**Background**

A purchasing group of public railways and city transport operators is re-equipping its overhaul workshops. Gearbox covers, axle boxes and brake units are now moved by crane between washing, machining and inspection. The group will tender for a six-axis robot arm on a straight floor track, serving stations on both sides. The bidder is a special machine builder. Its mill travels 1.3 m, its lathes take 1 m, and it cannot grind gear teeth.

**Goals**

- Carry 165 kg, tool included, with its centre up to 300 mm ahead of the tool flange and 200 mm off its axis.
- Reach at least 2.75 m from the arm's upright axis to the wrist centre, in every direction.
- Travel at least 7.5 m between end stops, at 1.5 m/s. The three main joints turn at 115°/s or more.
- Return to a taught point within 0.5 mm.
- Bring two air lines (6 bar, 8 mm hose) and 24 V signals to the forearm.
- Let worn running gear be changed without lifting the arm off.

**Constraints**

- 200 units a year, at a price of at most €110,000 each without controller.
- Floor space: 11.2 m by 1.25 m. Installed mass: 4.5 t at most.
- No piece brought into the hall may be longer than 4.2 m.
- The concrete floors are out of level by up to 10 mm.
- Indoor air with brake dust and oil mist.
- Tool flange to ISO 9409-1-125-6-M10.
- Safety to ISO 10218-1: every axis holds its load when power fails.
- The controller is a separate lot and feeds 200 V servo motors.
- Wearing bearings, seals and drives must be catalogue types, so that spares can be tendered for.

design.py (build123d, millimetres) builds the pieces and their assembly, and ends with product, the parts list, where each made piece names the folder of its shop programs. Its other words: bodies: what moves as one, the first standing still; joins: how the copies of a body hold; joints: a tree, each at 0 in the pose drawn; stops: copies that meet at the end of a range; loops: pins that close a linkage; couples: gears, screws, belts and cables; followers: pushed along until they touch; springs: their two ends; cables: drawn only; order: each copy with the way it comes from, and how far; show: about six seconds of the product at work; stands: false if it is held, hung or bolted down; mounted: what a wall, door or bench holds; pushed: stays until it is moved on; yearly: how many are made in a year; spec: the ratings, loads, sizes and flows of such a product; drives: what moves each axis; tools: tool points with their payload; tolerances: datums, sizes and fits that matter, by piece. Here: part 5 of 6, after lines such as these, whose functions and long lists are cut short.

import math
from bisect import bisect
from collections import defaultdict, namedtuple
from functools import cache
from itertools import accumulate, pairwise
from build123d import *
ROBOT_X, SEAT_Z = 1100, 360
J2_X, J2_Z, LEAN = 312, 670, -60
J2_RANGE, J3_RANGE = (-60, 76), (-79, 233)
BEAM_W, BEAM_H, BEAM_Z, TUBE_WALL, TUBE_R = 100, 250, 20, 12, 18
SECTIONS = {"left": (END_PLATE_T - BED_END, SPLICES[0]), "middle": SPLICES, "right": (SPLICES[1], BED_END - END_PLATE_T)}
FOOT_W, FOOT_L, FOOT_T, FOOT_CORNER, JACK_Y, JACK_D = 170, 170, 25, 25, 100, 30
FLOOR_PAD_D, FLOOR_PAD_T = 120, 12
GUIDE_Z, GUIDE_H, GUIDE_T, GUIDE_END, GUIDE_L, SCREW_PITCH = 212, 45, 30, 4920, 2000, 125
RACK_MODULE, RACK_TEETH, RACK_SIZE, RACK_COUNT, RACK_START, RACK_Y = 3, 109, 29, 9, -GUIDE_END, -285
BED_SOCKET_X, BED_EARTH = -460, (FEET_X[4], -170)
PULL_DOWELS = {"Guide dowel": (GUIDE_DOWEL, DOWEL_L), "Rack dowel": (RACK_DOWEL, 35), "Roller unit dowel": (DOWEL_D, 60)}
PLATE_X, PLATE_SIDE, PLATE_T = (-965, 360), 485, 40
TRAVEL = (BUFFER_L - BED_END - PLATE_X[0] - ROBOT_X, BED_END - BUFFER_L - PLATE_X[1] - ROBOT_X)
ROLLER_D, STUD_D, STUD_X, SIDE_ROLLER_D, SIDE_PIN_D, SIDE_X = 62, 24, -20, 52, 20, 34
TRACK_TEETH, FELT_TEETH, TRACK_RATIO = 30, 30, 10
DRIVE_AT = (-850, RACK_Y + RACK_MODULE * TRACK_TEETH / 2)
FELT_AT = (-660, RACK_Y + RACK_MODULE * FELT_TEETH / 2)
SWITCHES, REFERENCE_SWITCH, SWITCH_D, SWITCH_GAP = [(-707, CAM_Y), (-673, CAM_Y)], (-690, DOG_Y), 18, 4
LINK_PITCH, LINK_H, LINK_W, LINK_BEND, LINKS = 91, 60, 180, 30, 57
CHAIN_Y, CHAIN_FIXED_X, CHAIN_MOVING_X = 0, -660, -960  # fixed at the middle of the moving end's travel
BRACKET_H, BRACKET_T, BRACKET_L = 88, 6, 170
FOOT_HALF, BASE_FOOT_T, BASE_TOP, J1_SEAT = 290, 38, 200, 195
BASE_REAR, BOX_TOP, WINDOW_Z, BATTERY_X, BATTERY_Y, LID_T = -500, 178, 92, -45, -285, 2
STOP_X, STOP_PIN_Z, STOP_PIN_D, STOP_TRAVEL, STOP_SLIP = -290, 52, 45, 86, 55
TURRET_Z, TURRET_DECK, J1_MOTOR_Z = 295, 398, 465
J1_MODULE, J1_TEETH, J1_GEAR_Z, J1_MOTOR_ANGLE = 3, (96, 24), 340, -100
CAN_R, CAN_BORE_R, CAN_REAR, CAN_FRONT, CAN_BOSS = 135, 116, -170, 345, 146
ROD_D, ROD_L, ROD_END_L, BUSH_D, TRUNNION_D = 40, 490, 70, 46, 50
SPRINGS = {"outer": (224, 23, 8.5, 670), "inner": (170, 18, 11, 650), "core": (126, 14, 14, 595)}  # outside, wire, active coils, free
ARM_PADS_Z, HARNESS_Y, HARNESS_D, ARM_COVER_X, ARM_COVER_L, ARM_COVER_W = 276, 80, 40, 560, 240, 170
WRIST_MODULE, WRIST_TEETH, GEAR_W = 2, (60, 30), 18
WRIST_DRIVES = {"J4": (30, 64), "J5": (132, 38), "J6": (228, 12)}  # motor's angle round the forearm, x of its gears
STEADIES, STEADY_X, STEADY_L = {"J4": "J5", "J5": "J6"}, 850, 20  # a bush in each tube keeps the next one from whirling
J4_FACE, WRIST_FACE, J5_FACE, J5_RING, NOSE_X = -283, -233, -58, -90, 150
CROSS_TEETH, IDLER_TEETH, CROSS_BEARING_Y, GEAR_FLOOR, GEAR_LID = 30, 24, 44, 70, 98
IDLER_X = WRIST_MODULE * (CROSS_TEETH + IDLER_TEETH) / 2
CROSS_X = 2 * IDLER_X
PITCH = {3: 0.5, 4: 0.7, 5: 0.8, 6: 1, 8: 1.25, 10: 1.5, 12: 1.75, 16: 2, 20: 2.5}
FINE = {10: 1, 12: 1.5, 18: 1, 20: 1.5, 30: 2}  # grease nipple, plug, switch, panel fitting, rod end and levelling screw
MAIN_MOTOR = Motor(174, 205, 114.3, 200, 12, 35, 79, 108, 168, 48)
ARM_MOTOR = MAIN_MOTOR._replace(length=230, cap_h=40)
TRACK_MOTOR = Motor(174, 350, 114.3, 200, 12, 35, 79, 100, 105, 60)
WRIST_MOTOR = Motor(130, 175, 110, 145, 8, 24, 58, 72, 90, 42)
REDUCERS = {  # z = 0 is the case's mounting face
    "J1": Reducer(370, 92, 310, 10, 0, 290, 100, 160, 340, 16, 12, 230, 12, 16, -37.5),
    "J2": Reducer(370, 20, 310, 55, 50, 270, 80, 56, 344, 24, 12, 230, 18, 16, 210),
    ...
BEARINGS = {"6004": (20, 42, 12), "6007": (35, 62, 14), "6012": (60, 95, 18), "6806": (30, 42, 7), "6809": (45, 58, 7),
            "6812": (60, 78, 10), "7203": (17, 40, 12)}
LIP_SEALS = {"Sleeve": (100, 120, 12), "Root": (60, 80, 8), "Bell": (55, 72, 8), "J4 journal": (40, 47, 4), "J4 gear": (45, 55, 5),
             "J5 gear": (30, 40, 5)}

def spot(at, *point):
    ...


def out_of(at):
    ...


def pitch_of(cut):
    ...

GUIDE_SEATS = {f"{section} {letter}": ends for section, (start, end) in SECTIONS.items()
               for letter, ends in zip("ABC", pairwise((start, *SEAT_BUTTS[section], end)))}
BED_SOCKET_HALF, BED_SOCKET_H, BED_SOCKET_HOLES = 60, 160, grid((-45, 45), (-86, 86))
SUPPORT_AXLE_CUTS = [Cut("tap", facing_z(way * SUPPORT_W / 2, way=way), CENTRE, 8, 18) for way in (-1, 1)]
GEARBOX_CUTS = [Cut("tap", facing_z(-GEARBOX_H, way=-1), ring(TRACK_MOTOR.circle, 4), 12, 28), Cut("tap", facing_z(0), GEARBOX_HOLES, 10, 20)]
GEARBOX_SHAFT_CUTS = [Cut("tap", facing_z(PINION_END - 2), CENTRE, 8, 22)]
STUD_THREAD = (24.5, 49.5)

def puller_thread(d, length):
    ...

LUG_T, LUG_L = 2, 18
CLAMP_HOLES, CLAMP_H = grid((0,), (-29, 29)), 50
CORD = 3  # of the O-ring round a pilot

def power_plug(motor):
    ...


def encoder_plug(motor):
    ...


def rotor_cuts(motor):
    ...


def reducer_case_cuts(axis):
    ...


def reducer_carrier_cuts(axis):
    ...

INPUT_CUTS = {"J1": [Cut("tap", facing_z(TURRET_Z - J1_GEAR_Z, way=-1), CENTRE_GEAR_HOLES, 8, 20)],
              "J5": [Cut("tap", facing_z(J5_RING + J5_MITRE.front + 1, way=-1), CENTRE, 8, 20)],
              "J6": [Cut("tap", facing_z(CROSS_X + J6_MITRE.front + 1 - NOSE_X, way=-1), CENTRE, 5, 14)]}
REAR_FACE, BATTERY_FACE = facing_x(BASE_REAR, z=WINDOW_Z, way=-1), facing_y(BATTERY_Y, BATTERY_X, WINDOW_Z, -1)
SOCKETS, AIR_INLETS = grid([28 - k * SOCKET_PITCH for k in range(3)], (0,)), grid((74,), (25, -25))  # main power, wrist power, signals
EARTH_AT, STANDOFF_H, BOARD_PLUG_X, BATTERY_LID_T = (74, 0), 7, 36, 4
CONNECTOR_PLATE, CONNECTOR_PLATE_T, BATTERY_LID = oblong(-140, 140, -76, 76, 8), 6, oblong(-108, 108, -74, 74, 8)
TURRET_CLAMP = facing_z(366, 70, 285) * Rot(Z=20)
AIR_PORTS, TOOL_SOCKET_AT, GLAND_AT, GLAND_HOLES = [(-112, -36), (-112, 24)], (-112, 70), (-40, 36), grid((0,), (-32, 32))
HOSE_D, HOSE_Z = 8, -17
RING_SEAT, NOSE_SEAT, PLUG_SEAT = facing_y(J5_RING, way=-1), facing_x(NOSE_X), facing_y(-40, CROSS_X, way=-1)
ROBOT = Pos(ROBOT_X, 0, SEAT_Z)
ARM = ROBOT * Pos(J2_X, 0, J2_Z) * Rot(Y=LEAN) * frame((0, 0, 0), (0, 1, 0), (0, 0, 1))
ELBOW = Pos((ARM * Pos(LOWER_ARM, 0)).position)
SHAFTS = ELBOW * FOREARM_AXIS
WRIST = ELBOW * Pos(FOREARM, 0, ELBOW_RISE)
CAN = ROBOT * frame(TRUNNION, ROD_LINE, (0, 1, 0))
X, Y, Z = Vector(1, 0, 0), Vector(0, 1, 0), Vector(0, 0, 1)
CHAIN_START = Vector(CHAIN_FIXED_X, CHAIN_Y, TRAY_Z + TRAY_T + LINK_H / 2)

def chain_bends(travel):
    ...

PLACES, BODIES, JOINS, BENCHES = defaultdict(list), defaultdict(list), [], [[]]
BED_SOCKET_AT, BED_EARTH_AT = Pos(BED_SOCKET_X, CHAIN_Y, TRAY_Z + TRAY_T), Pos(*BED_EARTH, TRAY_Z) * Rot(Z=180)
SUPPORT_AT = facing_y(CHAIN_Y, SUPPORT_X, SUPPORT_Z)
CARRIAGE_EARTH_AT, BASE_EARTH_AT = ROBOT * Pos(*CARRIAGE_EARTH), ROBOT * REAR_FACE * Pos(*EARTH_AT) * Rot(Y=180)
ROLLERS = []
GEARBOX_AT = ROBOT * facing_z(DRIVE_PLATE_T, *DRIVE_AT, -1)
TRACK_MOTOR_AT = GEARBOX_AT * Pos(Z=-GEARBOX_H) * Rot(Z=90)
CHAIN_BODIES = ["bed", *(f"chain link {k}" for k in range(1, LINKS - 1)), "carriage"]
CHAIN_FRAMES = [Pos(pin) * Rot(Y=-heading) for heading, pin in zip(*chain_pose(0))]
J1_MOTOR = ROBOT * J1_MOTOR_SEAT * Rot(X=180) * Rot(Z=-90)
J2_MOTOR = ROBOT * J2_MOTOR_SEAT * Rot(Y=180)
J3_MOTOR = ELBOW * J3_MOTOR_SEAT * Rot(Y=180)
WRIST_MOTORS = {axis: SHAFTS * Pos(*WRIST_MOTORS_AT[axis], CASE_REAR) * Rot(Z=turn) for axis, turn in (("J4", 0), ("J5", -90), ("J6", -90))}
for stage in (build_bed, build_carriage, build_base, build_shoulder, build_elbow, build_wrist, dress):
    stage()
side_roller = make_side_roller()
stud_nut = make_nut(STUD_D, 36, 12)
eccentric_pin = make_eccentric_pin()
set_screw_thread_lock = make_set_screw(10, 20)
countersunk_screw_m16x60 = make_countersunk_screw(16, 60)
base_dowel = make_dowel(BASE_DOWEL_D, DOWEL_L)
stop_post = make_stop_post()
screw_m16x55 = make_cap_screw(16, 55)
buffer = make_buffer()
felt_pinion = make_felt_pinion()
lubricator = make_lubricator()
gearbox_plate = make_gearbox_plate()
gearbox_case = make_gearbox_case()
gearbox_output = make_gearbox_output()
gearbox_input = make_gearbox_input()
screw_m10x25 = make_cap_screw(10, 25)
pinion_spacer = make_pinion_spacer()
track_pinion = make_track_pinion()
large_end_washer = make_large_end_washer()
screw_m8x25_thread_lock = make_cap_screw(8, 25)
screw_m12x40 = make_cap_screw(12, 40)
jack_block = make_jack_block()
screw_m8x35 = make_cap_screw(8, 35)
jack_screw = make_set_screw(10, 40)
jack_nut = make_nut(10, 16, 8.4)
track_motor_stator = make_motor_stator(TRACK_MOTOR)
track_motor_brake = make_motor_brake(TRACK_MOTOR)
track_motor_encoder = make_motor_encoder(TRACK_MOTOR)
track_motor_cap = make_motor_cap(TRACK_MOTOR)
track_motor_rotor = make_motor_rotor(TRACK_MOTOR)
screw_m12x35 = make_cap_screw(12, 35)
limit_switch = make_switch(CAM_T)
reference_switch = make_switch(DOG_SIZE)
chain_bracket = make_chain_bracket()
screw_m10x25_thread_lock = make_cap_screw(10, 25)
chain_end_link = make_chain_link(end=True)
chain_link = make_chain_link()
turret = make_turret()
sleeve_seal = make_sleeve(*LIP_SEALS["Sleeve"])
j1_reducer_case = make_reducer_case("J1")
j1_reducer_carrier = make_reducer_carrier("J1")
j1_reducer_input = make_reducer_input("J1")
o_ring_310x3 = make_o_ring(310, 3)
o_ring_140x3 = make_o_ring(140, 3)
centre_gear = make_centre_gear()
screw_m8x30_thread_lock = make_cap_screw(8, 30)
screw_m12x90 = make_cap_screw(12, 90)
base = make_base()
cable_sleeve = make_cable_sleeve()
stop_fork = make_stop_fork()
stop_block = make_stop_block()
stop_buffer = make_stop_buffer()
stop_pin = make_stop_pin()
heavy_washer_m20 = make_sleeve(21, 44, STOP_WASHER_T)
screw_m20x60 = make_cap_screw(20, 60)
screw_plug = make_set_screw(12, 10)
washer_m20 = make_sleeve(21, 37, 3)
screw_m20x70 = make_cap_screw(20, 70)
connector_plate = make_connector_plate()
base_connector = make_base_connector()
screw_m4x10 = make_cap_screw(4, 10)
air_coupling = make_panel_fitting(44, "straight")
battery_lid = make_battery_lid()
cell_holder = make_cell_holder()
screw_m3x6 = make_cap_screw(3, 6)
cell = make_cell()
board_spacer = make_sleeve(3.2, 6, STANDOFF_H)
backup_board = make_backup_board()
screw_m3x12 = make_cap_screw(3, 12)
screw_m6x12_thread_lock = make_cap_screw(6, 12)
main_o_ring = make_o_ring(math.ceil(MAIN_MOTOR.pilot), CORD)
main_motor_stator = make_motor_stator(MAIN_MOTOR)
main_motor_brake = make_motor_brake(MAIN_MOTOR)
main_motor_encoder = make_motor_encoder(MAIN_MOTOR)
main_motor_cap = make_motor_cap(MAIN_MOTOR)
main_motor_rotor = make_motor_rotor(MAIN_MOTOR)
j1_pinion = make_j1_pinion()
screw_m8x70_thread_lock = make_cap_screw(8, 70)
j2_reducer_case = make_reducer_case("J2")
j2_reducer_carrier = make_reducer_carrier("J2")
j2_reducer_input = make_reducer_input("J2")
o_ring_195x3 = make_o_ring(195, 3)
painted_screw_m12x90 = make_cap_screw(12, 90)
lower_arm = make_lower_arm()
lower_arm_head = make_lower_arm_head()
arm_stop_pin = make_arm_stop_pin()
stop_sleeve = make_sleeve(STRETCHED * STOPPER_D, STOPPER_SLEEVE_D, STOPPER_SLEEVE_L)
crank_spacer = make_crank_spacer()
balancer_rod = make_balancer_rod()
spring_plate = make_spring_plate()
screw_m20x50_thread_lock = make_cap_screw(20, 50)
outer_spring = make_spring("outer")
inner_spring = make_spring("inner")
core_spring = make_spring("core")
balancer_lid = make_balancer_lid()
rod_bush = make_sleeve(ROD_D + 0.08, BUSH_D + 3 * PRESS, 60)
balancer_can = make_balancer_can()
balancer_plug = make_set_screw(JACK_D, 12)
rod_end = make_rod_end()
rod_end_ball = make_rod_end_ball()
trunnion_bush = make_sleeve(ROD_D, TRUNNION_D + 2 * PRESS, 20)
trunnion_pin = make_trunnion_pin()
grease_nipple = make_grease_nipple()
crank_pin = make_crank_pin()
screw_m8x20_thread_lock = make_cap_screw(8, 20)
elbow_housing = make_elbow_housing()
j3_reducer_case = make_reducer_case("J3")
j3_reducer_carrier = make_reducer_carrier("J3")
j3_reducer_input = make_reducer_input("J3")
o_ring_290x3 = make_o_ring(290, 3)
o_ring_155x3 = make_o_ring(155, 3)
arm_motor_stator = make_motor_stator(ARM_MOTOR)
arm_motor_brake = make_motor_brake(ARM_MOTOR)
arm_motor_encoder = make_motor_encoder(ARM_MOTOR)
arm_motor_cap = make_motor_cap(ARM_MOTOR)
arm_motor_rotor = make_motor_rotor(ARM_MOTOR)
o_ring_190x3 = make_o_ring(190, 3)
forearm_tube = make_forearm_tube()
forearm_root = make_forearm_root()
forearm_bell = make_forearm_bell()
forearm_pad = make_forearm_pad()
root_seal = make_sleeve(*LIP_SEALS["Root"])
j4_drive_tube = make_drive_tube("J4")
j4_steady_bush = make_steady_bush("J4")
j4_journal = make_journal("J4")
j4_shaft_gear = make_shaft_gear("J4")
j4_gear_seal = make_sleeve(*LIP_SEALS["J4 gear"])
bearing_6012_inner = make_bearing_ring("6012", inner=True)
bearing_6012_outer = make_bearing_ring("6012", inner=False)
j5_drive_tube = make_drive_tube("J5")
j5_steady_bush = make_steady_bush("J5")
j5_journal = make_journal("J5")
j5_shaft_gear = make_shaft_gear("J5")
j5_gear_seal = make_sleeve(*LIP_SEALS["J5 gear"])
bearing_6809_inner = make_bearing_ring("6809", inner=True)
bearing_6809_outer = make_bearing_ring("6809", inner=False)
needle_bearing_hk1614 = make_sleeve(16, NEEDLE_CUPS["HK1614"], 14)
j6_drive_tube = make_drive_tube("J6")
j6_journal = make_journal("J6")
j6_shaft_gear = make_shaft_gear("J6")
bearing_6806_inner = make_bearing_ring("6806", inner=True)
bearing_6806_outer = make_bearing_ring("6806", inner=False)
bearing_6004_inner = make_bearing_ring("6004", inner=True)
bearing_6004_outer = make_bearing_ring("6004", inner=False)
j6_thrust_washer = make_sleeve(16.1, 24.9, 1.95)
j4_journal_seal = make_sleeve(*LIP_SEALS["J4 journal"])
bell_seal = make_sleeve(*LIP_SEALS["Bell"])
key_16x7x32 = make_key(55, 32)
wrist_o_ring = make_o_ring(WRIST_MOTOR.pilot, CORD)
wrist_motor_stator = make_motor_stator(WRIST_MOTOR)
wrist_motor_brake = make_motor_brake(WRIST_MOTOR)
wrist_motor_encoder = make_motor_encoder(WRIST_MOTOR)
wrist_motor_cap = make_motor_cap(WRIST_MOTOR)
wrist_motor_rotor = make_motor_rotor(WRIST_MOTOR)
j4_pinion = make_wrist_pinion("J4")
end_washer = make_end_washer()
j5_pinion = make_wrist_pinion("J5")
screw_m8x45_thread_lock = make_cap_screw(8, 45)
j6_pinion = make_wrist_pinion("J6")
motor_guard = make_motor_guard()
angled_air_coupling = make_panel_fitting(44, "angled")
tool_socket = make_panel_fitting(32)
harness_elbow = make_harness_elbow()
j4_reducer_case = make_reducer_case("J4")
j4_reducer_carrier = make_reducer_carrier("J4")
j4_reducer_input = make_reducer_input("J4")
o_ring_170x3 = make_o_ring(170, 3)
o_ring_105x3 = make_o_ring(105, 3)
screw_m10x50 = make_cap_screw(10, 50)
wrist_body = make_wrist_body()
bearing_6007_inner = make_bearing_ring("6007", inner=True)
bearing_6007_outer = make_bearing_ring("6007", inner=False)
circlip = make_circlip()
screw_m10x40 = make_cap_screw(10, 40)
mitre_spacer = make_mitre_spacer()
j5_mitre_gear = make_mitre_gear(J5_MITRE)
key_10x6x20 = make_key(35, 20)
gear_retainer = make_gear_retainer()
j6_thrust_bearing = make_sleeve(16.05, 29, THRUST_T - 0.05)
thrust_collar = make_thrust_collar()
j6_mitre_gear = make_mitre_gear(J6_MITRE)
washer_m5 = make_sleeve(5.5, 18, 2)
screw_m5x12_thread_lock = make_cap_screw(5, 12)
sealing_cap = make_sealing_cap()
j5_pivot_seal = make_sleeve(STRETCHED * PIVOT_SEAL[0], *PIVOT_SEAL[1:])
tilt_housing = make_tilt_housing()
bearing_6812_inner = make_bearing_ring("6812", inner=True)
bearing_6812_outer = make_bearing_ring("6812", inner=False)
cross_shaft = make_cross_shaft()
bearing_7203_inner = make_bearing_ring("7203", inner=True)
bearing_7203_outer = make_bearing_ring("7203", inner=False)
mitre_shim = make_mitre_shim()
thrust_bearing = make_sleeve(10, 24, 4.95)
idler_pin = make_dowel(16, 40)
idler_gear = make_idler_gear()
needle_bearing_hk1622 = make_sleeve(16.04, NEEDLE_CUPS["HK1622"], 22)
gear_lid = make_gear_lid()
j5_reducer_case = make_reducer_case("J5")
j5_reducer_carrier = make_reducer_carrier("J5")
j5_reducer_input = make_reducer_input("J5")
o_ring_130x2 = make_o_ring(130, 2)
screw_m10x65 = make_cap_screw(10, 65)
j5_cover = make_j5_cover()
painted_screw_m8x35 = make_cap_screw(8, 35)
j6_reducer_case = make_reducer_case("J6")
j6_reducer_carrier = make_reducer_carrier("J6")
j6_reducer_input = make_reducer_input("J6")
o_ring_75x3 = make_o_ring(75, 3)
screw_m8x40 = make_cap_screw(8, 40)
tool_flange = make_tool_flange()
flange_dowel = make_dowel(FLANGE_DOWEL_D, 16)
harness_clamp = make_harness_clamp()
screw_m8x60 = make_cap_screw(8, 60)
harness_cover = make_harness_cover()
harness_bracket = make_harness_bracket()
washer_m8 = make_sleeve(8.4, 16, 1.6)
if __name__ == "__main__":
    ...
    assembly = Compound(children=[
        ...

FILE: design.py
        *[at * side_roller for at in PLACES["Side roller"]],  # Side roller
        *[at * stud_nut for at in PLACES["Stud nut"]],  # Stud nut
        *[at * eccentric_pin for at in PLACES["Eccentric pin"]],  # Eccentric pin
        *[at * set_screw_thread_lock for at in PLACES["Set screw, thread lock"]],  # Set screw, thread lock
        *[at * countersunk_screw_m16x60 for at in PLACES["Countersunk screw M16x60"]],  # Countersunk screw M16x60
        *[at * base_dowel for at in PLACES["Base dowel"]],  # Base dowel
        *[at * stop_post for at in PLACES["Stop post"]],  # Stop post
        *[at * screw_m16x55 for at in PLACES["Screw M16x55"]],  # Screw M16x55
        *[at * buffer for at in PLACES["Buffer"]],  # Buffer
        *[at * felt_pinion for at in PLACES["Felt pinion"]],  # Felt pinion
        *[at * lubricator for at in PLACES["Lubricator"]],  # Lubricator
        *[at * gearbox_plate for at in PLACES["Gearbox plate"]],  # Gearbox plate
        *[at * gearbox_case for at in PLACES["Gearbox case"]],  # Gearbox case
        *[at * gearbox_output for at in PLACES["Gearbox output"]],  # Gearbox output
        *[at * gearbox_input for at in PLACES["Gearbox input"]],  # Gearbox input
        *[at * screw_m10x25 for at in PLACES["Screw M10x25"]],  # Screw M10x25
        *[at * pinion_spacer for at in PLACES["Pinion spacer"]],  # Pinion spacer
        *[at * track_pinion for at in PLACES["Track pinion"]],  # Track pinion
        *[at * large_end_washer for at in PLACES["Large end washer"]],  # Large end washer
        *[at * screw_m8x25_thread_lock for at in PLACES["Screw M8x25, thread lock"]],  # Screw M8x25, thread lock
        *[at * screw_m12x40 for at in PLACES["Screw M12x40"]],  # Screw M12x40
        *[at * jack_block for at in PLACES["Jack block"]],  # Jack block
        *[at * screw_m8x35 for at in PLACES["Screw M8x35"]],  # Screw M8x35
        *[at * jack_screw for at in PLACES["Jack screw"]],  # Jack screw
        *[at * jack_nut for at in PLACES["Jack nut"]],  # Jack nut
        *[at * track_motor_stator for at in PLACES["Track motor stator"]],  # Track motor stator
        *[at * track_motor_brake for at in PLACES["Track motor brake"]],  # Track motor brake
        *[at * track_motor_encoder for at in PLACES["Track motor encoder"]],  # Track motor encoder
        *[at * track_motor_cap for at in PLACES["Track motor cap"]],  # Track motor cap
        *[at * track_motor_rotor for at in PLACES["Track motor rotor"]],  # Track motor rotor
        *[at * screw_m12x35 for at in PLACES["Screw M12x35"]],  # Screw M12x35
        *[at * limit_switch for at in PLACES["Limit switch"]],  # Limit switch
        *[at * reference_switch for at in PLACES["Reference switch"]],  # Reference switch
        *[at * chain_bracket for at in PLACES["Chain bracket"]],  # Chain bracket
        *[at * screw_m10x25_thread_lock for at in PLACES["Screw M10x25, thread lock"]],  # Screw M10x25, thread lock
        *[at * chain_end_link for at in PLACES["Chain end link"]],  # Chain end link
        *[at * chain_link for at in PLACES["Chain link"]],  # Chain link
        *[at * turret for at in PLACES["Turret"]],  # Turret
        *[at * sleeve_seal for at in PLACES["Sleeve seal"]],  # Sleeve seal
        *[at * j1_reducer_case for at in PLACES["J1 reducer case"]],  # J1 reducer case
        *[at * j1_reducer_carrier for at in PLACES["J1 reducer carrier"]],  # J1 reducer carrier
        *[at * j1_reducer_input for at in PLACES["J1 reducer input"]],  # J1 reducer input
        *[at * o_ring_310x3 for at in PLACES["O-ring 310x3"]],  # O-ring 310x3
        *[at * o_ring_140x3 for at in PLACES["O-ring 140x3"]],  # O-ring 140x3
        *[at * centre_gear for at in PLACES["Centre gear"]],  # Centre gear
        *[at * screw_m8x30_thread_lock for at in PLACES["Screw M8x30, thread lock"]],  # Screw M8x30, thread lock
        *[at * screw_m12x90 for at in PLACES["Screw M12x90"]],  # Screw M12x90
        *[at * base for at in PLACES["Base"]],  # Base
        *[at * cable_sleeve for at in PLACES["Cable sleeve"]],  # Cable sleeve
        *[at * stop_fork for at in PLACES["Stop fork"]],  # Stop fork
        *[at * stop_block for at in PLACES["Stop block"]],  # Stop block
        *[at * stop_buffer for at in PLACES["Stop buffer"]],  # Stop buffer
        *[at * stop_pin for at in PLACES["Stop pin"]],  # Stop pin
        *[at * heavy_washer_m20 for at in PLACES["Heavy washer M20"]],  # Heavy washer M20
        *[at * screw_m20x60 for at in PLACES["Screw M20x60"]],  # Screw M20x60
        *[at * screw_plug for at in PLACES["Screw plug"]],  # Screw plug
        *[at * washer_m20 for at in PLACES["Washer M20"]],  # Washer M20
        *[at * screw_m20x70 for at in PLACES["Screw M20x70"]],  # Screw M20x70
        *[at * connector_plate for at in PLACES["Connector plate"]],  # Connector plate
        *[at * base_connector for at in PLACES["Base connector"]],  # Base connector
        *[at * screw_m4x10 for at in PLACES["Screw M4x10"]],  # Screw M4x10
        *[at * air_coupling for at in PLACES["Air coupling"]],  # Air coupling
        *[at * battery_lid for at in PLACES["Battery lid"]],  # Battery lid
        *[at * cell_holder for at in PLACES["Cell holder"]],  # Cell holder
        *[at * screw_m3x6 for at in PLACES["Screw M3x6"]],  # Screw M3x6
        *[at * cell for at in PLACES["Cell"]],  # Cell
        *[at * board_spacer for at in PLACES["Board spacer"]],  # Board spacer
        *[at * backup_board for at in PLACES["Backup board"]],  # Backup board
        *[at * screw_m3x12 for at in PLACES["Screw M3x12"]],  # Screw M3x12
        *[at * screw_m6x12_thread_lock for at in PLACES["Screw M6x12, thread lock"]],  # Screw M6x12, thread lock
        *[at * main_o_ring for at in PLACES["Main O-ring"]],  # Main O-ring
        *[at * main_motor_stator for at in PLACES["Main motor stator"]],  # Main motor stator
        *[at * main_motor_brake for at in PLACES["Main motor brake"]],  # Main motor brake
        *[at * main_motor_encoder for at in PLACES["Main motor encoder"]],  # Main motor encoder
        *[at * main_motor_cap for at in PLACES["Main motor cap"]],  # Main motor cap
        *[at * main_motor_rotor for at in PLACES["Main motor rotor"]],  # Main motor rotor
        *[at * j1_pinion for at in PLACES["J1 pinion"]],  # J1 pinion
        *[at * screw_m8x70_thread_lock for at in PLACES["Screw M8x70, thread lock"]],  # Screw M8x70, thread lock
        *[at * j2_reducer_case for at in PLACES["J2 reducer case"]],  # J2 reducer case
        *[at * j2_reducer_carrier for at in PLACES["J2 reducer carrier"]],  # J2 reducer carrier
        *[at * j2_reducer_input for at in PLACES["J2 reducer input"]],  # J2 reducer input
        *[at * o_ring_195x3 for at in PLACES["O-ring 195x3"]],  # O-ring 195x3
        *[at * painted_screw_m12x90 for at in PLACES["Painted screw M12x90"]],  # Painted screw M12x90
        *[at * lower_arm for at in PLACES["Lower arm"]],  # Lower arm
        *[at * lower_arm_head for at in PLACES["Lower arm head"]],  # Lower arm head
        *[at * arm_stop_pin for at in PLACES["Arm stop pin"]],  # Arm stop pin
        *[at * stop_sleeve for at in PLACES["Stop sleeve"]],  # Stop sleeve
        *[at * crank_spacer for at in PLACES["Crank spacer"]],  # Crank spacer
        *[at * balancer_rod for at in PLACES["Balancer rod"]],  # Balancer rod
        *[at * spring_plate for at in PLACES["Spring plate"]],  # Spring plate
        *[at * screw_m20x50_thread_lock for at in PLACES["Screw M20x50, thread lock"]],  # Screw M20x50, thread lock
        *[at * outer_spring for at in PLACES["Outer spring"]],  # Outer spring
        *[at * inner_spring for at in PLACES["Inner spring"]],  # Inner spring
        *[at * core_spring for at in PLACES["Core spring"]],  # Core spring
        *[at * balancer_lid for at in PLACES["Balancer lid"]],  # Balancer lid
        *[at * rod_bush for at in PLACES["Rod bush"]],  # Rod bush
        *[at * balancer_can for at in PLACES["Balancer can"]],  # Balancer can
        *[at * balancer_plug for at in PLACES["Balancer plug"]],  # Balancer plug
        *[at * rod_end for at in PLACES["Rod end"]],  # Rod end
        *[at * rod_end_ball for at in PLACES["Rod end ball"]],  # Rod end ball
        *[at * trunnion_bush for at in PLACES["Trunnion bush"]],  # Trunnion bush
        *[at * trunnion_pin for at in PLACES["Trunnion pin"]],  # Trunnion pin
        *[at * grease_nipple for at in PLACES["Grease nipple"]],  # Grease nipple
        *[at * crank_pin for at in PLACES["Crank pin"]],  # Crank pin
        *[at * screw_m8x20_thread_lock for at in PLACES["Screw M8x20, thread lock"]],  # Screw M8x20, thread lock
        *[at * elbow_housing for at in PLACES["Elbow housing"]],  # Elbow housing
        *[at * j3_reducer_case for at in PLACES["J3 reducer case"]],  # J3 reducer case
        *[at * j3_reducer_carrier for at in PLACES["J3 reducer carrier"]],  # J3 reducer carrier
        *[at * j3_reducer_input for at in PLACES["J3 reducer input"]],  # J3 reducer input
        *[at * o_ring_290x3 for at in PLACES["O-ring 290x3"]],  # O-ring 290x3
        *[at * o_ring_155x3 for at in PLACES["O-ring 155x3"]],  # O-ring 155x3
        *[at * arm_motor_stator for at in PLACES["Arm motor stator"]],  # Arm motor stator
        *[at * arm_motor_brake for at in PLACES["Arm motor brake"]],  # Arm motor brake
        *[at * arm_motor_encoder for at in PLACES["Arm motor encoder"]],  # Arm motor encoder
        *[at * arm_motor_cap for at in PLACES["Arm motor cap"]],  # Arm motor cap
        *[at * arm_motor_rotor for at in PLACES["Arm motor rotor"]],  # Arm motor rotor
        *[at * o_ring_190x3 for at in PLACES["O-ring 190x3"]],  # O-ring 190x3
        *[at * forearm_tube for at in PLACES["Forearm tube"]],  # Forearm tube
        *[at * forearm_root for at in PLACES["Forearm root"]],  # Forearm root
        *[at * forearm_bell for at in PLACES["Forearm bell"]],  # Forearm bell
        *[at * forearm_pad for at in PLACES["Forearm pad"]],  # Forearm pad
        *[at * root_seal for at in PLACES["Root seal"]],  # Root seal
        *[at * j4_drive_tube for at in PLACES["J4 drive tube"]],  # J4 drive tube
        *[at * j4_steady_bush for at in PLACES["J4 steady bush"]],  # J4 steady bush
        *[at * j4_journal for at in PLACES["J4 journal"]],  # J4 journal
        *[at * j4_shaft_gear for at in PLACES["J4 shaft gear"]],  # J4 shaft gear
        *[at * j4_gear_seal for at in PLACES["J4 gear seal"]],  # J4 gear seal
        *[at * bearing_6012_inner for at in PLACES["Bearing 6012 inner"]],  # Bearing 6012 inner
        *[at * bearing_6012_outer for at in PLACES["Bearing 6012 outer"]],  # Bearing 6012 outer
        *[at * j5_drive_tube for at in PLACES["J5 drive tube"]],  # J5 drive tube
        *[at * j5_steady_bush for at in PLACES["J5 steady bush"]],  # J5 steady bush
        *[at * j5_journal for at in PLACES["J5 journal"]],  # J5 journal
        *[at * j5_shaft_gear for at in PLACES["J5 shaft gear"]],  # J5 shaft gear
        *[at * j5_gear_seal for at in PLACES["J5 gear seal"]],  # J5 gear seal
        *[at * bearing_6809_inner for at in PLACES["Bearing 6809 inner"]],  # Bearing 6809 inner
        *[at * bearing_6809_outer for at in PLACES["Bearing 6809 outer"]],  # Bearing 6809 outer
        *[at * needle_bearing_hk1614 for at in PLACES["Needle bearing HK1614"]],  # Needle bearing HK1614
        *[at * j6_drive_tube for at in PLACES["J6 drive tube"]],  # J6 drive tube
        *[at * j6_journal for at in PLACES["J6 journal"]],  # J6 journal
        *[at * j6_shaft_gear for at in PLACES["J6 shaft gear"]],  # J6 shaft gear
        *[at * bearing_6806_inner for at in PLACES["Bearing 6806 inner"]],  # Bearing 6806 inner
        *[at * bearing_6806_outer for at in PLACES["Bearing 6806 outer"]],  # Bearing 6806 outer
        *[at * bearing_6004_inner for at in PLACES["Bearing 6004 inner"]],  # Bearing 6004 inner
        *[at * bearing_6004_outer for at in PLACES["Bearing 6004 outer"]],  # Bearing 6004 outer
        *[at * j6_thrust_washer for at in PLACES["J6 thrust washer"]],  # J6 thrust washer
        *[at * j4_journal_seal for at in PLACES["J4 journal seal"]],  # J4 journal seal
        *[at * bell_seal for at in PLACES["Bell seal"]],  # Bell seal
        *[at * key_16x7x32 for at in PLACES["Key 16x7x32"]],  # Key 16x7x32
        *[at * wrist_o_ring for at in PLACES["Wrist O-ring"]],  # Wrist O-ring
        *[at * wrist_motor_stator for at in PLACES["Wrist motor stator"]],  # Wrist motor stator
        *[at * wrist_motor_brake for at in PLACES["Wrist motor brake"]],  # Wrist motor brake
        *[at * wrist_motor_encoder for at in PLACES["Wrist motor encoder"]],  # Wrist motor encoder
        *[at * wrist_motor_cap for at in PLACES["Wrist motor cap"]],  # Wrist motor cap
        *[at * wrist_motor_rotor for at in PLACES["Wrist motor rotor"]],  # Wrist motor rotor
        *[at * j4_pinion for at in PLACES["J4 pinion"]],  # J4 pinion
        *[at * end_washer for at in PLACES["End washer"]],  # End washer
        *[at * j5_pinion for at in PLACES["J5 pinion"]],  # J5 pinion
        *[at * screw_m8x45_thread_lock for at in PLACES["Screw M8x45, thread lock"]],  # Screw M8x45, thread lock
        *[at * j6_pinion for at in PLACES["J6 pinion"]],  # J6 pinion
        *[at * motor_guard for at in PLACES["Motor guard"]],  # Motor guard
        *[at * angled_air_coupling for at in PLACES["Angled air coupling"]],  # Angled air coupling
        *[at * tool_socket for at in PLACES["Tool socket"]],  # Tool socket
        *[at * harness_elbow for at in PLACES["Harness elbow"]],  # Harness elbow
        *[at * j4_reducer_case for at in PLACES["J4 reducer case"]],  # J4 reducer case
        *[at * j4_reducer_carrier for at in PLACES["J4 reducer carrier"]],  # J4 reducer carrier
        *[at * j4_reducer_input for at in PLACES["J4 reducer input"]],  # J4 reducer input
        *[at * o_ring_170x3 for at in PLACES["O-ring 170x3"]],  # O-ring 170x3
        *[at * o_ring_105x3 for at in PLACES["O-ring 105x3"]],  # O-ring 105x3
        *[at * screw_m10x50 for at in PLACES["Screw M10x50"]],  # Screw M10x50
        *[at * wrist_body for at in PLACES["Wrist body"]],  # Wrist body
        *[at * bearing_6007_inner for at in PLACES["Bearing 6007 inner"]],  # Bearing 6007 inner
        *[at * bearing_6007_outer for at in PLACES["Bearing 6007 outer"]],  # Bearing 6007 outer
        *[at * circlip for at in PLACES["Circlip"]],  # Circlip
        *[at * screw_m10x40 for at in PLACES["Screw M10x40"]],  # Screw M10x40
        *[at * mitre_spacer for at in PLACES["Mitre spacer"]],  # Mitre spacer
        *[at * j5_mitre_gear for at in PLACES["J5 mitre gear"]],  # J5 mitre gear
        *[at * key_10x6x20 for at in PLACES["Key 10x6x20"]],  # Key 10x6x20
        *[at * gear_retainer for at in PLACES["Gear retainer"]],  # Gear retainer
        *[at * j6_thrust_bearing for at in PLACES["J6 thrust bearing"]],  # J6 thrust bearing
        *[at * thrust_collar for at in PLACES["Thrust collar"]],  # Thrust collar
        *[at * j6_mitre_gear for at in PLACES["J6 mitre gear"]],  # J6 mitre gear
        *[at * washer_m5 for at in PLACES["Washer M5"]],  # Washer M5
        *[at * screw_m5x12_thread_lock for at in PLACES["Screw M5x12, thread lock"]],  # Screw M5x12, thread lock
        *[at * sealing_cap for at in PLACES["Sealing cap"]],  # Sealing cap
        *[at * j5_pivot_seal for at in PLACES["J5 pivot seal"]],  # J5 pivot seal
        *[at * tilt_housing for at in PLACES["Tilt housing"]],  # Tilt housing
        *[at * bearing_6812_inner for at in PLACES["Bearing 6812 inner"]],  # Bearing 6812 inner
        *[at * bearing_6812_outer for at in PLACES["Bearing 6812 outer"]],  # Bearing 6812 outer
        *[at * cross_shaft for at in PLACES["Cross shaft"]],  # Cross shaft
        *[at * bearing_7203_inner for at in PLACES["Bearing 7203 inner"]],  # Bearing 7203 inner
        *[at * bearing_7203_outer for at in PLACES["Bearing 7203 outer"]],  # Bearing 7203 outer
        *[at * mitre_shim for at in PLACES["Mitre shim"]],  # Mitre shim
        *[at * thrust_bearing for at in PLACES["Thrust bearing"]],  # Thrust bearing
        *[at * idler_pin for at in PLACES["Idler pin"]],  # Idler pin
        *[at * idler_gear for at in PLACES["Idler gear"]],  # Idler gear
        *[at * needle_bearing_hk1622 for at in PLACES["Needle bearing HK1622"]],  # Needle bearing HK1622
        *[at * gear_lid for at in PLACES["Gear lid"]],  # Gear lid
        *[at * j5_reducer_case for at in PLACES["J5 reducer case"]],  # J5 reducer case
        *[at * j5_reducer_carrier for at in PLACES["J5 reducer carrier"]],  # J5 reducer carrier
        *[at * j5_reducer_input for at in PLACES["J5 reducer input"]],  # J5 reducer input
        *[at * o_ring_130x2 for at in PLACES["O-ring 130x2"]],  # O-ring 130x2
        *[at * screw_m10x65 for at in PLACES["Screw M10x65"]],  # Screw M10x65
        *[at * j5_cover for at in PLACES["J5 cover"]],  # J5 cover
        *[at * painted_screw_m8x35 for at in PLACES["Painted screw M8x35"]],  # Painted screw M8x35
        *[at * j6_reducer_case for at in PLACES["J6 reducer case"]],  # J6 reducer case
        *[at * j6_reducer_carrier for at in PLACES["J6 reducer carrier"]],  # J6 reducer carrier
        *[at * j6_reducer_input for at in PLACES["J6 reducer input"]],  # J6 reducer input
        *[at * o_ring_75x3 for at in PLACES["O-ring 75x3"]],  # O-ring 75x3
        *[at * screw_m8x40 for at in PLACES["Screw M8x40"]],  # Screw M8x40
        *[at * tool_flange for at in PLACES["Tool flange"]],  # Tool flange
        *[at * flange_dowel for at in PLACES["Flange dowel"]],  # Flange dowel
        *[at * harness_clamp for at in PLACES["Harness clamp"]],  # Harness clamp
        *[at * screw_m8x60 for at in PLACES["Screw M8x60"]],  # Screw M8x60
        *[at * harness_cover for at in PLACES["Harness cover"]],  # Harness cover
        *[at * harness_bracket for at in PLACES["Harness bracket"]],  # Harness bracket
        *[at * washer_m8 for at in PLACES["Washer M8"]],  # Washer M8
    ])

# ================================================================ pieces
YELLOW, BLUE, GREY, BLACK, DARK = "#f0cc0a paint", "#1580c0 paint", "#5c5c58 paint", "#161616 paint", "blackened steel"
S235, S355, C45, GEAR_STEEL, DUCTILE = "mild steel S235", "structural steel S355", "steel C45", "case-hardening steel 16MnCr5", "ductile iron"
TOUGH_STEEL = "alloy steel 42CrMo4"


def made(material, finish, *names):
    return {name: {"folder": name.lower().replace(" ", "_"), "material": material, "finish": finish} for name in names}


def bought(name, finish, grams, threads=(), material="steel"):
    return {"bought": name, "finish": finish, "material": material, "grams": grams, **({"threads": threads} if threads else {})}


def tapped(cuts):
    return [{"male": False, "d": c.size, "pitch": pitch_of(c), "from": spot(c.at, *p, 0), "to": spot(c.at, *p, -c.depth)}
            for c in cuts if c.kind == "tap" for p in c.points]


def stud(d, z0, z1, pitch=None):
    return [{"male": True, "d": d, "pitch": pitch or FINE[d], "from": [0, 0, z0], "to": [0, 0, z1]}]


def motor_pieces(kind, motor, name, grams):
    finishes = {"stator": BLACK, "rotor": "steel", "brake": "zinc steel", "encoder": "green plastic", "cap": "#d0142c plastic"}
    return {f"{kind} motor {part}": bought(name, finish, g, tapped(rotor_cuts(motor)) if part == "rotor" else ()) for (part, finish), g in zip(finishes.items(), grams)}


def reducer_pieces(axis, rated, grams):
    name = f"cycloidal reducer {REDUCERS[axis].d} with angular-contact main bearings and seal, ratio {abs(REDUCERS[axis].ratio)}, {rated} N m"
    parts = {"case": (YELLOW if axis == "J3" else BLACK, reducer_case_cuts(axis)), "carrier": (DARK, reducer_carrier_cuts(axis)),
             "input": ("steel", INPUT_CUTS.get(axis, ()))}
    return {f"{axis} reducer {part}": bought(name, finish, g, tapped(cuts)) for (part, (finish, cuts)), g in zip(parts.items(), grams)}


GEARBOX_NAME, CHAIN_NAME = "planetary gearbox 142, ratio 10, 450 N m", "energy chain link, pitch 91, R175, 180 wide"
SUPPORT_NAME = "ball-bearing conveyor roller 50 x 200, axle tapped M8"
ROD_END_NAME = "maintenance-free rod end bearing GAR 30-UK-2RS, M30x2, with lock nut"
PIECES = {
    **made(S355, BLUE, *(f"{side} {section} beam" for side in ("Near", "Far") for section in SECTIONS), "Cross member"),
    **made(S235, BLUE, *(f"{kind} seat {seat}" for kind in ("Guide", "Rack") for seat in GUIDE_SEATS), "Foot", "Gusset", "End plate",
           "Splice plate", "Switch dog", "Limit cam", "Chain tray", "Roller stand", "Chain bracket", "Carriage plate", "Gearbox plate", "Jack block"),
    **made(C45, BLUE, "Roller housing"),
    **made(TOUGH_STEEL, BLUE, "Stop post"),
    **made(S235, DARK, "Floor pad", "End washer", "Large end washer"),
    **made("cast iron", GREY, "Base"),
    **made(S235, GREY, "Connector plate", "Battery lid"),
    **made("FR4", "green plastic", "Backup board"),
    **made(DUCTILE, YELLOW, "Turret", "Balancer can", "Elbow housing", "Wrist body", "Tilt housing"),
    **made("cast steel", YELLOW, "Lower arm", "Lower arm head"),
    **made("aluminium A356", YELLOW, "Motor guard"),
    **made("aluminium 6061-T6", YELLOW, "J5 cover", "Gear lid"),
    **made(S355, YELLOW, "Forearm root", "Forearm tube", "Forearm bell", "Forearm pad", "Balancer lid"),
    **made(S235, YELLOW, "Harness cover"),
    **made(S235, BLACK, "Harness bracket"),
    **made(C45, DARK, "Spring plate", "Tool flange"),
    **made(C45, "steel", "Cable sleeve", "Pinion spacer", "Mitre spacer", "Mitre shim", "Gear retainer", "Thrust collar"),
    **made("phosphor bronze", "bronze", *(f"{axis} steady bush" for axis in STEADIES)),
    **made(TOUGH_STEEL, DARK, "Trunnion pin", "Crank pin", "Crank spacer", "Arm stop pin", "Stop fork", "Stop block", "Eccentric pin"),
    **made("hardened shaft steel", "steel", "Balancer rod", "Stop pin"),
    **made("spring steel", DARK, *(f"{which.title()} spring" for which in SPRINGS)),
    **made(GEAR_STEEL, "steel", "Centre gear", "J1 pinion", "Cross shaft", "Idler gear",
           *(f"{axis} {part}" for axis in WRIST_DRIVES for part in ("pinion", "shaft gear", "journal"))),
    **made(S355, "steel", *(f"{axis} drive tube" for axis in WRIST_DRIVES)),
    **motor_pieces("Track", TRACK_MOTOR, "AC servo motor 200 V 6 kW 30 N m 3500 rpm, brake 35 N m, absolute encoder", (29000, 13000, 2200, 500, 200)),
    **motor_pieces("Main", MAIN_MOTOR, "AC servo motor 200 V 5.5 kW 30 N m 4200 rpm, brake 60 N m, absolute encoder", (18000, 7000, 2200, 500, 300)),
    **motor_pieces("Arm", ARM_MOTOR, "AC servo motor 200 V 6.5 kW 36 N m 4200 rpm, brake 60 N m, absolute encoder", (20500, 8300, 2200, 500, 300)),
    **motor_pieces("Wrist", WRIST_MOTOR, "AC servo motor 200 V 2.5 kW 10 N m 4000 rpm, brake 12 N m, absolute encoder", (7000, 2500, 1000, 400, 100)),
    **reducer_pieces("J1", 3800, (27000, 33000, 8000)),
    **reducer_pieces("J2", 6300, (22500, 46000, 1600)),
    **reducer_pieces("J3", 5700, (19000, 37000, 1500)),
    **reducer_pieces("J4", 1000, (6500, 7000, 700)),
    **reducer_pieces("J5", 1000, (3600, 6800, 900)),
    **reducer_pieces("J6", 600, (3900, 4200, 250)),
    "Gearbox case": bought(GEARBOX_NAME, "aluminium", 11000, tapped(GEARBOX_CUTS)),
    "Gearbox output": bought(GEARBOX_NAME, "steel", 4000, tapped(GEARBOX_SHAFT_CUTS)),
    "Gearbox input": bought(GEARBOX_NAME, "steel", 1400),
    "Guide bar": bought("hardened and ground flat guideway 45 x 30 x 2000", "steel", 20600),
    "Short guide bar": bought("hardened and ground flat guideway 45 x 30 x 1875", "steel", 19300),
    "Rack": bought("hardened and ground rack, module 3, quality 6, matched set of 9 x 109 teeth", "steel", 5850 * RACK_COUNT),
    "Track pinion": bought("hardened and ground pinion, module 3, 30 teeth, 30 wide, bore 40 with keyway", "steel", 1560),

    "Levelling anchor": bought("levelling screw M30x2 with lock nut and M20 floor anchor", DARK, 620, stud(JACK_D, FLOOR_PAD_T, BEAM_Z + FOOT_T)),
    "Buffer": bought("polyurethane buffer 70 x 75 with M12 stud", "black rubber", 340, stud(12, 0, -20, PITCH[12]), "rubber"),
    "Stop sleeve": bought("polyurethane sleeve 39 x 50 x 48, 95 Shore A", "black rubber", 40, material="rubber"),
    "Stop buffer": bought("polyurethane buffer block 80 x 56 x 45, bore 44, 95 Shore A", "black rubber", 160, material="rubber"),
    "Bed socket": bought("connector box with three keyed modular sockets 24B for power, signals and air, 500 V 70 A", "grey paint", 2300, material="aluminium"),
    "Base connector": bought("modular heavy-duty connector 24B with hood, keyed, 500 V 70 A", "grey paint", 600, material="aluminium"),
    "Chain link": bought(CHAIN_NAME, "#242424 plastic", 230, material="PA6-GF30"),
    "Chain end link": bought(CHAIN_NAME + ", with fixing holes", "#242424 plastic", 210, material="PA6-GF30"),
    "Cam follower stud": bought("cam follower bearing NUKR 62", DARK, 400, stud(STUD_D, *STUD_THREAD, 1.5)),
    "Cam follower roller": bought("cam follower bearing NUKR 62", DARK, 420),
    "Eccentric follower stud": bought("cam follower bearing NUKRE 62", DARK, 420, stud(STUD_D, *STUD_THREAD, 1.5)),
    "Eccentric follower roller": bought("cam follower bearing NUKRE 62", DARK, 420),
    "Side roller hub": bought("yoke roller bearing NUTR 2052-X", DARK, 70),
    "Side roller": bought("yoke roller bearing NUTR 2052-X", DARK, 250),
    "Stud nut": {"bought": "ISO4035 M24x1.5", "finish": DARK},
    "Felt pinion": bought("felt lubricating pinion, module 3, 30 teeth", "grey felt", 70, material="felt"),
    "Lubricator": bought("felt pinion axle with 125 ml lubricator", "zinc steel", 260, stud(10, 0, 15, PITCH[10])),
    "Limit switch": bought("inductive limit switch M18x1, range 8, 24 V", "nickel", 90, stud(SWITCH_D, 0, -58), "brass"),
    "Reference switch": bought("inductive switch M18x1, range 8, 24 V", "nickel", 80, stud(SWITCH_D, 0, -58), "brass"),
    "Support roller axle": bought(SUPPORT_NAME, "zinc steel", 280, tapped(SUPPORT_AXLE_CUTS)),
    "Support roller": bought(SUPPORT_NAME, "zinc steel", 420),
    "Jack screw": {"bought": "ISO4026 M10x40", "finish": DARK},
    "Jack nut": {"bought": "ISO4032 M10", "finish": DARK},
    "Cell holder": bought("battery holder 4 x D with spring clips", "black plastic", 60, material="PP"),
    "Cell": bought("alkaline cell LR20 1.5 V", "nickel", 140),
    "Board spacer": bought("spacer 3.2 x 6 x 8", "brass", 1, material="brass"),
    "Rod bush": bought("oil-filled sintered bearing bush 40 x 46 x 60", "bronze", 200, material="bronze"),
    "Trunnion bush": bought("aluminium bronze bearing bush ISO 4379 40 x 50 x 20 with grease groove", "bronze", 110, material="bronze"),
    "Rod end": bought(ROD_END_NAME, "zinc steel", 950, stud(30, -ROD_END_L, -110)),
    "Rod end ball": bought(ROD_END_NAME, "steel", 80),
    "J5 mitre gear": bought("hardened mitre bevel gear, module 3, 25 teeth", "steel", 370),
    "J6 mitre gear": bought("hardened mitre bevel gear, module 2.5, 20 teeth, splined bore 14 x 0.5", "steel", 130),
    "Needle bearing HK1614": bought("sealed needle bearing HK1614-RS", "steel", 13),
    "J6 thrust bearing": bought("needle thrust bearing AXK 1629 with two washers AS 1629", "steel", 11),
    "J6 thrust washer": bought("bronze thrust bearing washer 16 x 25 x 2", "bronze", 5, material="bronze"),
    "Needle bearing HK1622": bought("needle bearing HK1622", "steel", 22),
    "Thrust bearing": bought("needle thrust bearing AXK 1024 with washer LS 1024 and shims", "steel", 10),
    "Harness clamp": bought("split cable clamp 40", "black plastic", 70, material="PA6"),
    "Harness elbow": bought("flanged conduit elbow 40", "black plastic", 160, material="PA6"),
    **{name: bought(f"self-closing {name.lower()} M20x1.5 for hose 8, 10 bar", "chrome", 130, stud(20, 0, -10), "brass")
       for name in ("Air coupling", "Angled air coupling")},
    "Tool socket": bought("tool signal socket M20x1.5, keyed, 24 V", "black plastic", 60, stud(20, 0, -10), "aluminium"),
    "Grease nipple": bought("grease nipple DIN 71412 M10x1", "zinc steel", 9, stud(10, 0, -8)),
    "Screw plug": bought("screw plug DIN 906 M12x1.5", DARK, 7, stud(12, 0, -10)),
    "Balancer plug": bought("screw plug DIN 906 M30x2", DARK, 55, stud(JACK_D, 0, -12)),
    "Washer M5": bought("washer ISO 7094 M5", "zinc steel", 4),
    "Washer M8": {"bought": "ISO7089 M8", "finish": DARK},
    "Washer M20": {"bought": "ISO7089 M20", "finish": DARK},
    "Heavy washer M20": bought("hardened washer DIN 7349 M20", DARK, 74),
    "Countersunk screw M16x60": bought("countersunk socket screw ISO 10642 M16x60, 10.9", DARK, 100, stud(16, -9, -60, PITCH[16])),
    "Washer M6": bought("washer ISO 7093 M6", "zinc steel", 3),
    "Lock nut": {"bought": "ISO7040 M6"},
    "Set screw, thread lock": {"bought": "ISO4026 M10x20", "finish": DARK},
    "Earth lug": bought("earth ring terminal M6 with toothed washer", "nickel", 3, material="copper"),
    **{name: bought(f"hardened dowel pin ISO {size}", "steel", g) for name, size, g in (
        ("Idler pin", "8734 16x40", 63), ("Base dowel", "8734 16x40", 63), ("Dowel", "8734 10x40", 25), ("Flange dowel", "8734 6x16", 4))},
    **{name: bought(f"hardened dowel pin ISO 8735 {d}x{length}", "steel", round(d * d * length / 172), tapped(puller_thread(d, length)))
       for name, (d, length) in PULL_DOWELS.items()},
    **{f"{kind} O-ring": {"bought": f"ORING {math.ceil(motor.pilot)}x{CORD}"} for kind, motor in (("Main", MAIN_MOTOR), ("Wrist", WRIST_MOTOR))},
    **{f"Key {size}": bought(f"parallel key ISO 2491 {size}", "steel", g) for size, g in (("10x6x20", 9), ("16x7x32", 25))},
    **{name: {"bought": "ORING " + name.split()[1]} for name in PLACES if name.startswith("O-ring")},
    **{f"{name} seal": bought(f"shaft seal {bore} x {d} x {width}", "black rubber", math.ceil((d * d - bore * bore) * width / 750), material="rubber NBR")
       for name, (bore, d, width) in LIP_SEALS.items()},
    "J5 pivot seal": bought("axial shaft seal 82 x 90 x 7", "black rubber", 8, material="rubber NBR"),
    "Sealing cap": bought("rubber-coated sealing cap 55 x 8", "black rubber", 22, material="rubber NBR"),
    "Circlip": bought("circlip DIN 472 62 x 2", DARK, 11, material="spring steel") | {"flexible": True},
    **{f"Bearing {name} {side}": bought(f"ball bearing {name}{'-2RS' * name.startswith('6')}, {bore} x {d} x {width}", "steel", round((d * d - bore * bore) * width / 480))
       for name, (bore, d, width) in BEARINGS.items() for side in ("inner", "outer")},
    **{name: {"bought": "ISO4762 " + name.split(",")[0].split()[-1], "finish": DARK if name.startswith("Screw") else YELLOW}
       for name in PLACES if name.startswith(("Screw M", "Painted screw M"))},
}


# ================================================================ joints
def hinge(name, on, at, axis, moves=None, **more):
    return {"name": name, "type": "hinge", "on": on, "moves": moves or name, "at": at, "axis": axis, **more}


def geared(follows, drive, ratio, *between, **more):
    return {"follows": follows, "drive": drive, "ratio": ratio, "between": between, **more}


CHAIN_BENDS, CHAIN_CAMBER = chain_bends(0), 0.8  # the upper run is kept straight; near the right end it sags onto the support roller
JOINTS = [
    {"name": "track", "type": "slide", "on": "bed", "moves": "carriage", "at": [ROBOT_X, 0, GUIDE_Z], "axis": X, "range": TRAVEL},
    hinge("J1", "carriage", spot(ROBOT, 0, 0, TURRET_Z - 45), Z, "turret", range=[-185, 185]),
    hinge("J2", "turret", spot(ARM, 0, 0, 25), Y, "lower arm", range=[end - LEAN for end in J2_RANGE]),
    # How much of J3's 312 degrees can be used depends on J2: the controller keeps the forearm off balancer and carriage
    hinge("J3", "lower arm", spot(ELBOW, 0, 100, 0), -Y, "forearm", range=[end - LEAN for end in J3_RANGE]),
    hinge("J4", "forearm", spot(WRIST, J4_FACE + 16, 0, 0), X, "wrist", range=[-360, 360]),
    hinge("J5", "wrist", spot(WRIST), Y, "tilt", range=[-125, 125]),
    hinge("J6", "tilt", spot(WRIST, NOSE_X + 21, 0, 0), X, "flange", range=[-360, 360]),
    hinge("balancer", "turret", spot(CAN), Y, range=[-36, 3]),
    {"name": "balancer rod", "type": "slide", "on": "balancer", "moves": "balancer rod", "at": spot(CAN, 0, 0, CAN_FRONT), "axis": out_of(CAN), "range": [-118, 60]},
    {"name": "J1 stop", "type": "slide", "on": "carriage", "moves": "J1 stop", "at": spot(ROBOT, STOP_X, 0, BOX_TOP + STOP_PIN_Z), "axis": Y,
     "range": [-STOP_TRAVEL, STOP_TRAVEL]},
    hinge("track pinion", "carriage", spot(GEARBOX_AT), Z),
    hinge("track rotor", "carriage", spot(TRACK_MOTOR_AT), Z),
    hinge("felt pinion", "carriage", spot(ROBOT, *FELT_AT, -PLATE_T - 25), Z),
    hinge("support roller", "bed", spot(SUPPORT_AT), Y),
    hinge("J1 centre gear", "turret", spot(ROBOT, 0, 0, TURRET_Z), Z),
    hinge("J1 rotor", "turret", spot(J1_MOTOR), Z),
    hinge("J2 rotor", "turret", spot(J2_MOTOR), Y),
    hinge("J3 rotor", "forearm", spot(J3_MOTOR), Y),
    *(hinge(f"{axis} rotor", "forearm", spot(at), X) for axis, at in WRIST_MOTORS.items()),
    *(hinge(f"{axis} shaft", "forearm", spot(SHAFTS, 0, 0, x), X) for axis, (_, x) in WRIST_DRIVES.items()),
    hinge("J5 input", "tilt", spot(WRIST * RING_SEAT), Y),
    hinge("first cross shaft", "wrist", spot(WRIST, 0, CROSS_BEARING_Y, 0), Y),
    hinge("idler", "tilt", spot(WRIST, IDLER_X, GEAR_FLOOR, 0), Y),
    hinge("second cross shaft", "tilt", spot(WRIST, CROSS_X, CROSS_BEARING_Y, 0), Y),
    hinge("J6 input", "tilt", spot(WRIST * NOSE_SEAT), X),
    *(hinge(f"roller {k + 1}", "carriage", spot(at), out_of(at)) for k, at in enumerate(ROLLERS)),
    *(hinge(body, before, spot(at), Y, range=[-CHAIN_CAMBER * (before != "bed") - bend, LINK_BEND - bend], limp=True)
      for before, body, at, bend in zip(CHAIN_BODIES, CHAIN_BODIES[1:-1], CHAIN_FRAMES[1:], CHAIN_BENDS)),
]
# The wrist is a differential: the J5 shaft also turns with J4, and the J6 shafts with J4 and J5; each has one driver here
COUPLES = [
    *(geared(name.lower(), "track", -360 / (math.pi * RACK_MODULE * teeth), f"{name}-1", "Rack-1")
      for name, teeth in (("Track pinion", TRACK_TEETH), ("Felt pinion", FELT_TEETH))),
    geared("track rotor", "track pinion", TRACK_RATIO, "Gearbox input-1", "Gearbox output-1", unit=True),
    *(geared(shaft, axis, REDUCERS[axis].ratio, f"{axis} reducer input-1", f"{axis} reducer carrier-1", unit=True)
      for axis, shaft in zip(REDUCERS, ("J1 centre gear", "J2 rotor", "J3 rotor", "J4 shaft", "J5 input", "J6 input"))),
    geared("J1 rotor", "J1 centre gear", -J1_TEETH[0] / J1_TEETH[1], "J1 pinion-1", "Centre gear-1"),
    geared("J5 shaft", "J5 input", -1 - 1 / REDUCERS["J5"].ratio, "J5 mitre gear-1", "J5 mitre gear-2"),
    geared("second cross shaft", "J6 input", -1, "J6 mitre gear-3", "J6 mitre gear-4"),
    geared("idler", "second cross shaft", -CROSS_TEETH / IDLER_TEETH, "Idler gear-1", "Cross shaft-2"),
    geared("first cross shaft", "idler", -IDLER_TEETH / CROSS_TEETH, "Cross shaft-1", "Idler gear-1"),
    geared("J6 shaft", "first cross shaft", 1, "J6 mitre gear-1", "J6 mitre gear-2"),
    *(geared(f"{axis} rotor", f"{axis} shaft", -WRIST_TEETH[0] / WRIST_TEETH[1], f"{axis} pinion-1", f"{axis} shaft gear-1") for axis in WRIST_DRIVES),
]


# ================================================================ cables
def on(body, at, *points):
    return [(body, spot(at, *p)) for p in points]


def cable(d, finish, corners):
    """A cable through (body, corner) points, with each corner rounded to four diameters where there is room."""
    legs = [b - a for (_, a), (_, b) in zip(corners, corners[1:])]
    reach = [0, *(4 * d * math.tan(math.radians(a.get_angle(b)) / 2) for a, b in zip(legs, legs[1:])), 0]
    room = [min(1, 0.96 * leg.length / max(a + b, 1)) for leg, a, b in zip(legs, reach, reach[1:])]
    ways = [leg.normalized() for leg in legs]
    through = [[*corners[0], ways[0]]]
    for k, (body, corner) in enumerate(corners[1:-1]):
        t = reach[k + 1] * min(room[k:k + 2])
        if t < 2 or body.startswith("chain"):
            through.append([body, corner, (ways[k] + ways[k + 1]).normalized()])
        else:
            through += [[body, corner - ways[k] * t, ways[k]], [body, corner + ways[k + 1] * t, ways[k + 1]]]
    return {"d": d, "finish": finish, "through": through + [[*corners[-1], ways[-1]]]}


def into(body, at, plug, lead):
    return on(body, at, (plug[0], plug[1] - lead, plug[2]), plug)


def through_chain(lane, *corners):
    """From the connector box, tied to both end links, and on over the carriage."""
    start = on("bed", Pos(CHAIN_START), (BED_SOCKET_X - BED_SOCKET_HALF - CHAIN_FIXED_X, lane, 0))
    links = [(body, spot(at, LINK_PITCH / 2, lane, 0)) for body, at in zip(CHAIN_BODIES, CHAIN_FRAMES)]
    return start + links + on("carriage", ROBOT, (-785, CHAIN_Y + lane, BRACKET_H + LINK_H / 2), *corners)


def to_rear(point, length):
    return on("carriage", ROBOT * REAR_FACE, (*point, 150), (*point, CONNECTOR_PLATE_T + length))


def through_j1(point, above, x1, y1):
    y, z = -point[0], WINDOW_Z + point[1] + above
    return on("carriage", ROBOT, (BASE_REAR + 8, y, z), (-330, y, z), (x1, y1, z), (x1, y1, J1_SEAT + 10))


def to_harness(point, x1, y1, top, u, v):
    ends = [(x, u, CLAMP_H / 2 + v) for x in (-70, 0)]
    return through_j1(point, 0, x1, y1) + on("turret", ROBOT, (x1, y1, top), (45 - u, 90, 445 + v)) + on("turret", ROBOT * TURRET_CLAMP, *ends)


def from_elbow(y, z, x=95):
    return on("forearm", ELBOW, (x, GLAND_AT[0] - 8, min(max(z, 22), 50)), (x, GLAND_AT[0] - 38, z), (x, y, z))


def to_lug(body, at):
    return on(body, at, (LUG_L + 30, 0, 8), (LUG_L - 2, 0, LUG_T + 1))


SHEATH, SLEEVE, HOSE, EARTH = "black rubber", "#6a6a6a rubber", "black plastic", "green rubber"
HARNESS_Z, (POWER, WRIST_POWER, SIGNALS) = ARM_PADS_Z + CLAMP_H / 2, SOCKETS
LOOP_Y, NEAR_RUN_Y = 445, 112  # the harness's free loop lies beyond the lower arm and its cover, its fixed run short of them
# Supply rails, all from the controller's own cabinet, where they are fused, by way of the bed's connector box and the energy chain:
#   200 V three-phase from seven servo amplifiers: track and J1 25 A each, J2 and J3 30 A each (70 A peak), J4, J5 and J6 11 A each (30 A peak)
#   90 V DC from the brake outputs, 0.5 A a brake; 5 V from the encoder inputs, 0.3 A an encoder; 24 V 2 A for switches and tool
# Four cells in the base give 6 V, under 1 mA, through the backup board's fuse to the encoder lines.
# Each motor has one cable for its winding, brake and earth, and one for its encoder: 4G4 with a brake pair (15 across) for the track
# and J1 to J3, 4G1.5 with a brake pair (11 across) for J4 to J6; the power contacts bear 70 A. The cables of J3 to J6, the tool's lines
# and two air hoses (6 bar) share the harness up to the elbow. Bed, carriage and base each have an earth screw.
# The reference switch checks the track's count at either dog. Each limit switch has a cable to one channel of the stop circuit, which
# allows only 0.25 m/s over a cam. That circuit and the stop buttons on cabinet and pendant open two contactors ahead of all amplifiers,
# and every brake falls in.
MAIN_LEAD, WRIST_LEAD = 15, 11
CABLES = [
    *(cable(d, finish, through_chain(lane) + to_rear(point, length)) for d, finish, lane, point, length in (
        (HOSE_D, HOSE, -47, AIR_INLETS[0], 30), (HOSE_D, HOSE, -38, AIR_INLETS[1], 30),
        (28, SHEATH, -18, POWER, 74), (20, SHEATH, 9, WRIST_POWER, 74), (16, SHEATH, 29, SIGNALS, 74))),
    cable(MAIN_LEAD, SHEATH, through_chain(-68, (-630, DRIVE_AT[1], 130), (-590, DRIVE_AT[1], 330)) + into("carriage", TRACK_MOTOR_AT, power_plug(TRACK_MOTOR), 70)),
    cable(8, SHEATH, through_chain(-56, (-618, DRIVE_AT[1] + 14, 140), (-580, DRIVE_AT[1] + 14, 350))
          + into("carriage", TRACK_MOTOR_AT, encoder_plug(TRACK_MOTOR), 110)),
    *(cable(5, SHEATH, through_chain(lane, (x, y, 70), (x, y, 20))) for lane, (x, y) in zip((66, 52, 59), [*SWITCHES, REFERENCE_SWITCH])),
    cable(6, EARTH, through_chain(42, (-650, 215, 60)) + to_lug("carriage", CARRIAGE_EARTH_AT)),
    cable(6, EARTH, on("bed", BED_SOCKET_AT, (0, -76, 80), (0, BED_EARTH[1] - CHAIN_Y, 80)) + to_lug("bed", BED_EARTH_AT)),
    cable(4, EARTH, on("carriage", ROBOT * REAR_FACE, (POWER[0], 0, -8), (POWER[0], 0, -40), (EARTH_AT[0] - LUG_L + 2, 0, -40), (EARTH_AT[0] - LUG_L + 2, 0, -LUG_T))),
    cable(MAIN_LEAD, SHEATH, through_j1(POWER, 30, -24, -6) + on("turret", ROBOT, (-24, -6, 455), (-85, -78, 500), (-205, -120, 520))
          + into("turret", J1_MOTOR, power_plug(MAIN_MOTOR), 55)),
    cable(7, SHEATH, through_j1(SIGNALS, 42, -14, -30) + on("turret", ROBOT, (-14, -30, 490), (-80, -76, 530), (-175, -110, 560))
          + into("turret", J1_MOTOR, encoder_plug(MAIN_MOTOR), 45)),
    cable(MAIN_LEAD, SHEATH, through_j1(POWER, -36, 24, -18) + on("turret", ROBOT, (24, -18, 520), (75, -110, 520), (150, -295, 490))
          + into("turret", J2_MOTOR, power_plug(ARM_MOTOR), 60)),
    cable(7, SHEATH, through_j1(SIGNALS, -20, 4, -32) + on("turret", ROBOT, (4, -32, 545), (70, -110, 545), (150, -322, 520))
          + into("turret", J2_MOTOR, encoder_plug(ARM_MOTOR), 50)),
    cable(MAIN_LEAD, SHEATH, to_harness(POWER, 2, -4, 482, 10, 5)),
    cable(20, SHEATH, to_harness(WRIST_POWER, 12, 16, 462, -8, 0)),
    cable(12, SHEATH, to_harness(SIGNALS, -10, 22, 445, 8, -9)),
    *(cable(HOSE_D, HOSE, to_harness(inlet, -28, y1, 440 + v, -2, v)) for inlet, y1, v in zip(AIR_INLETS, (12, 23), (14, -14))),
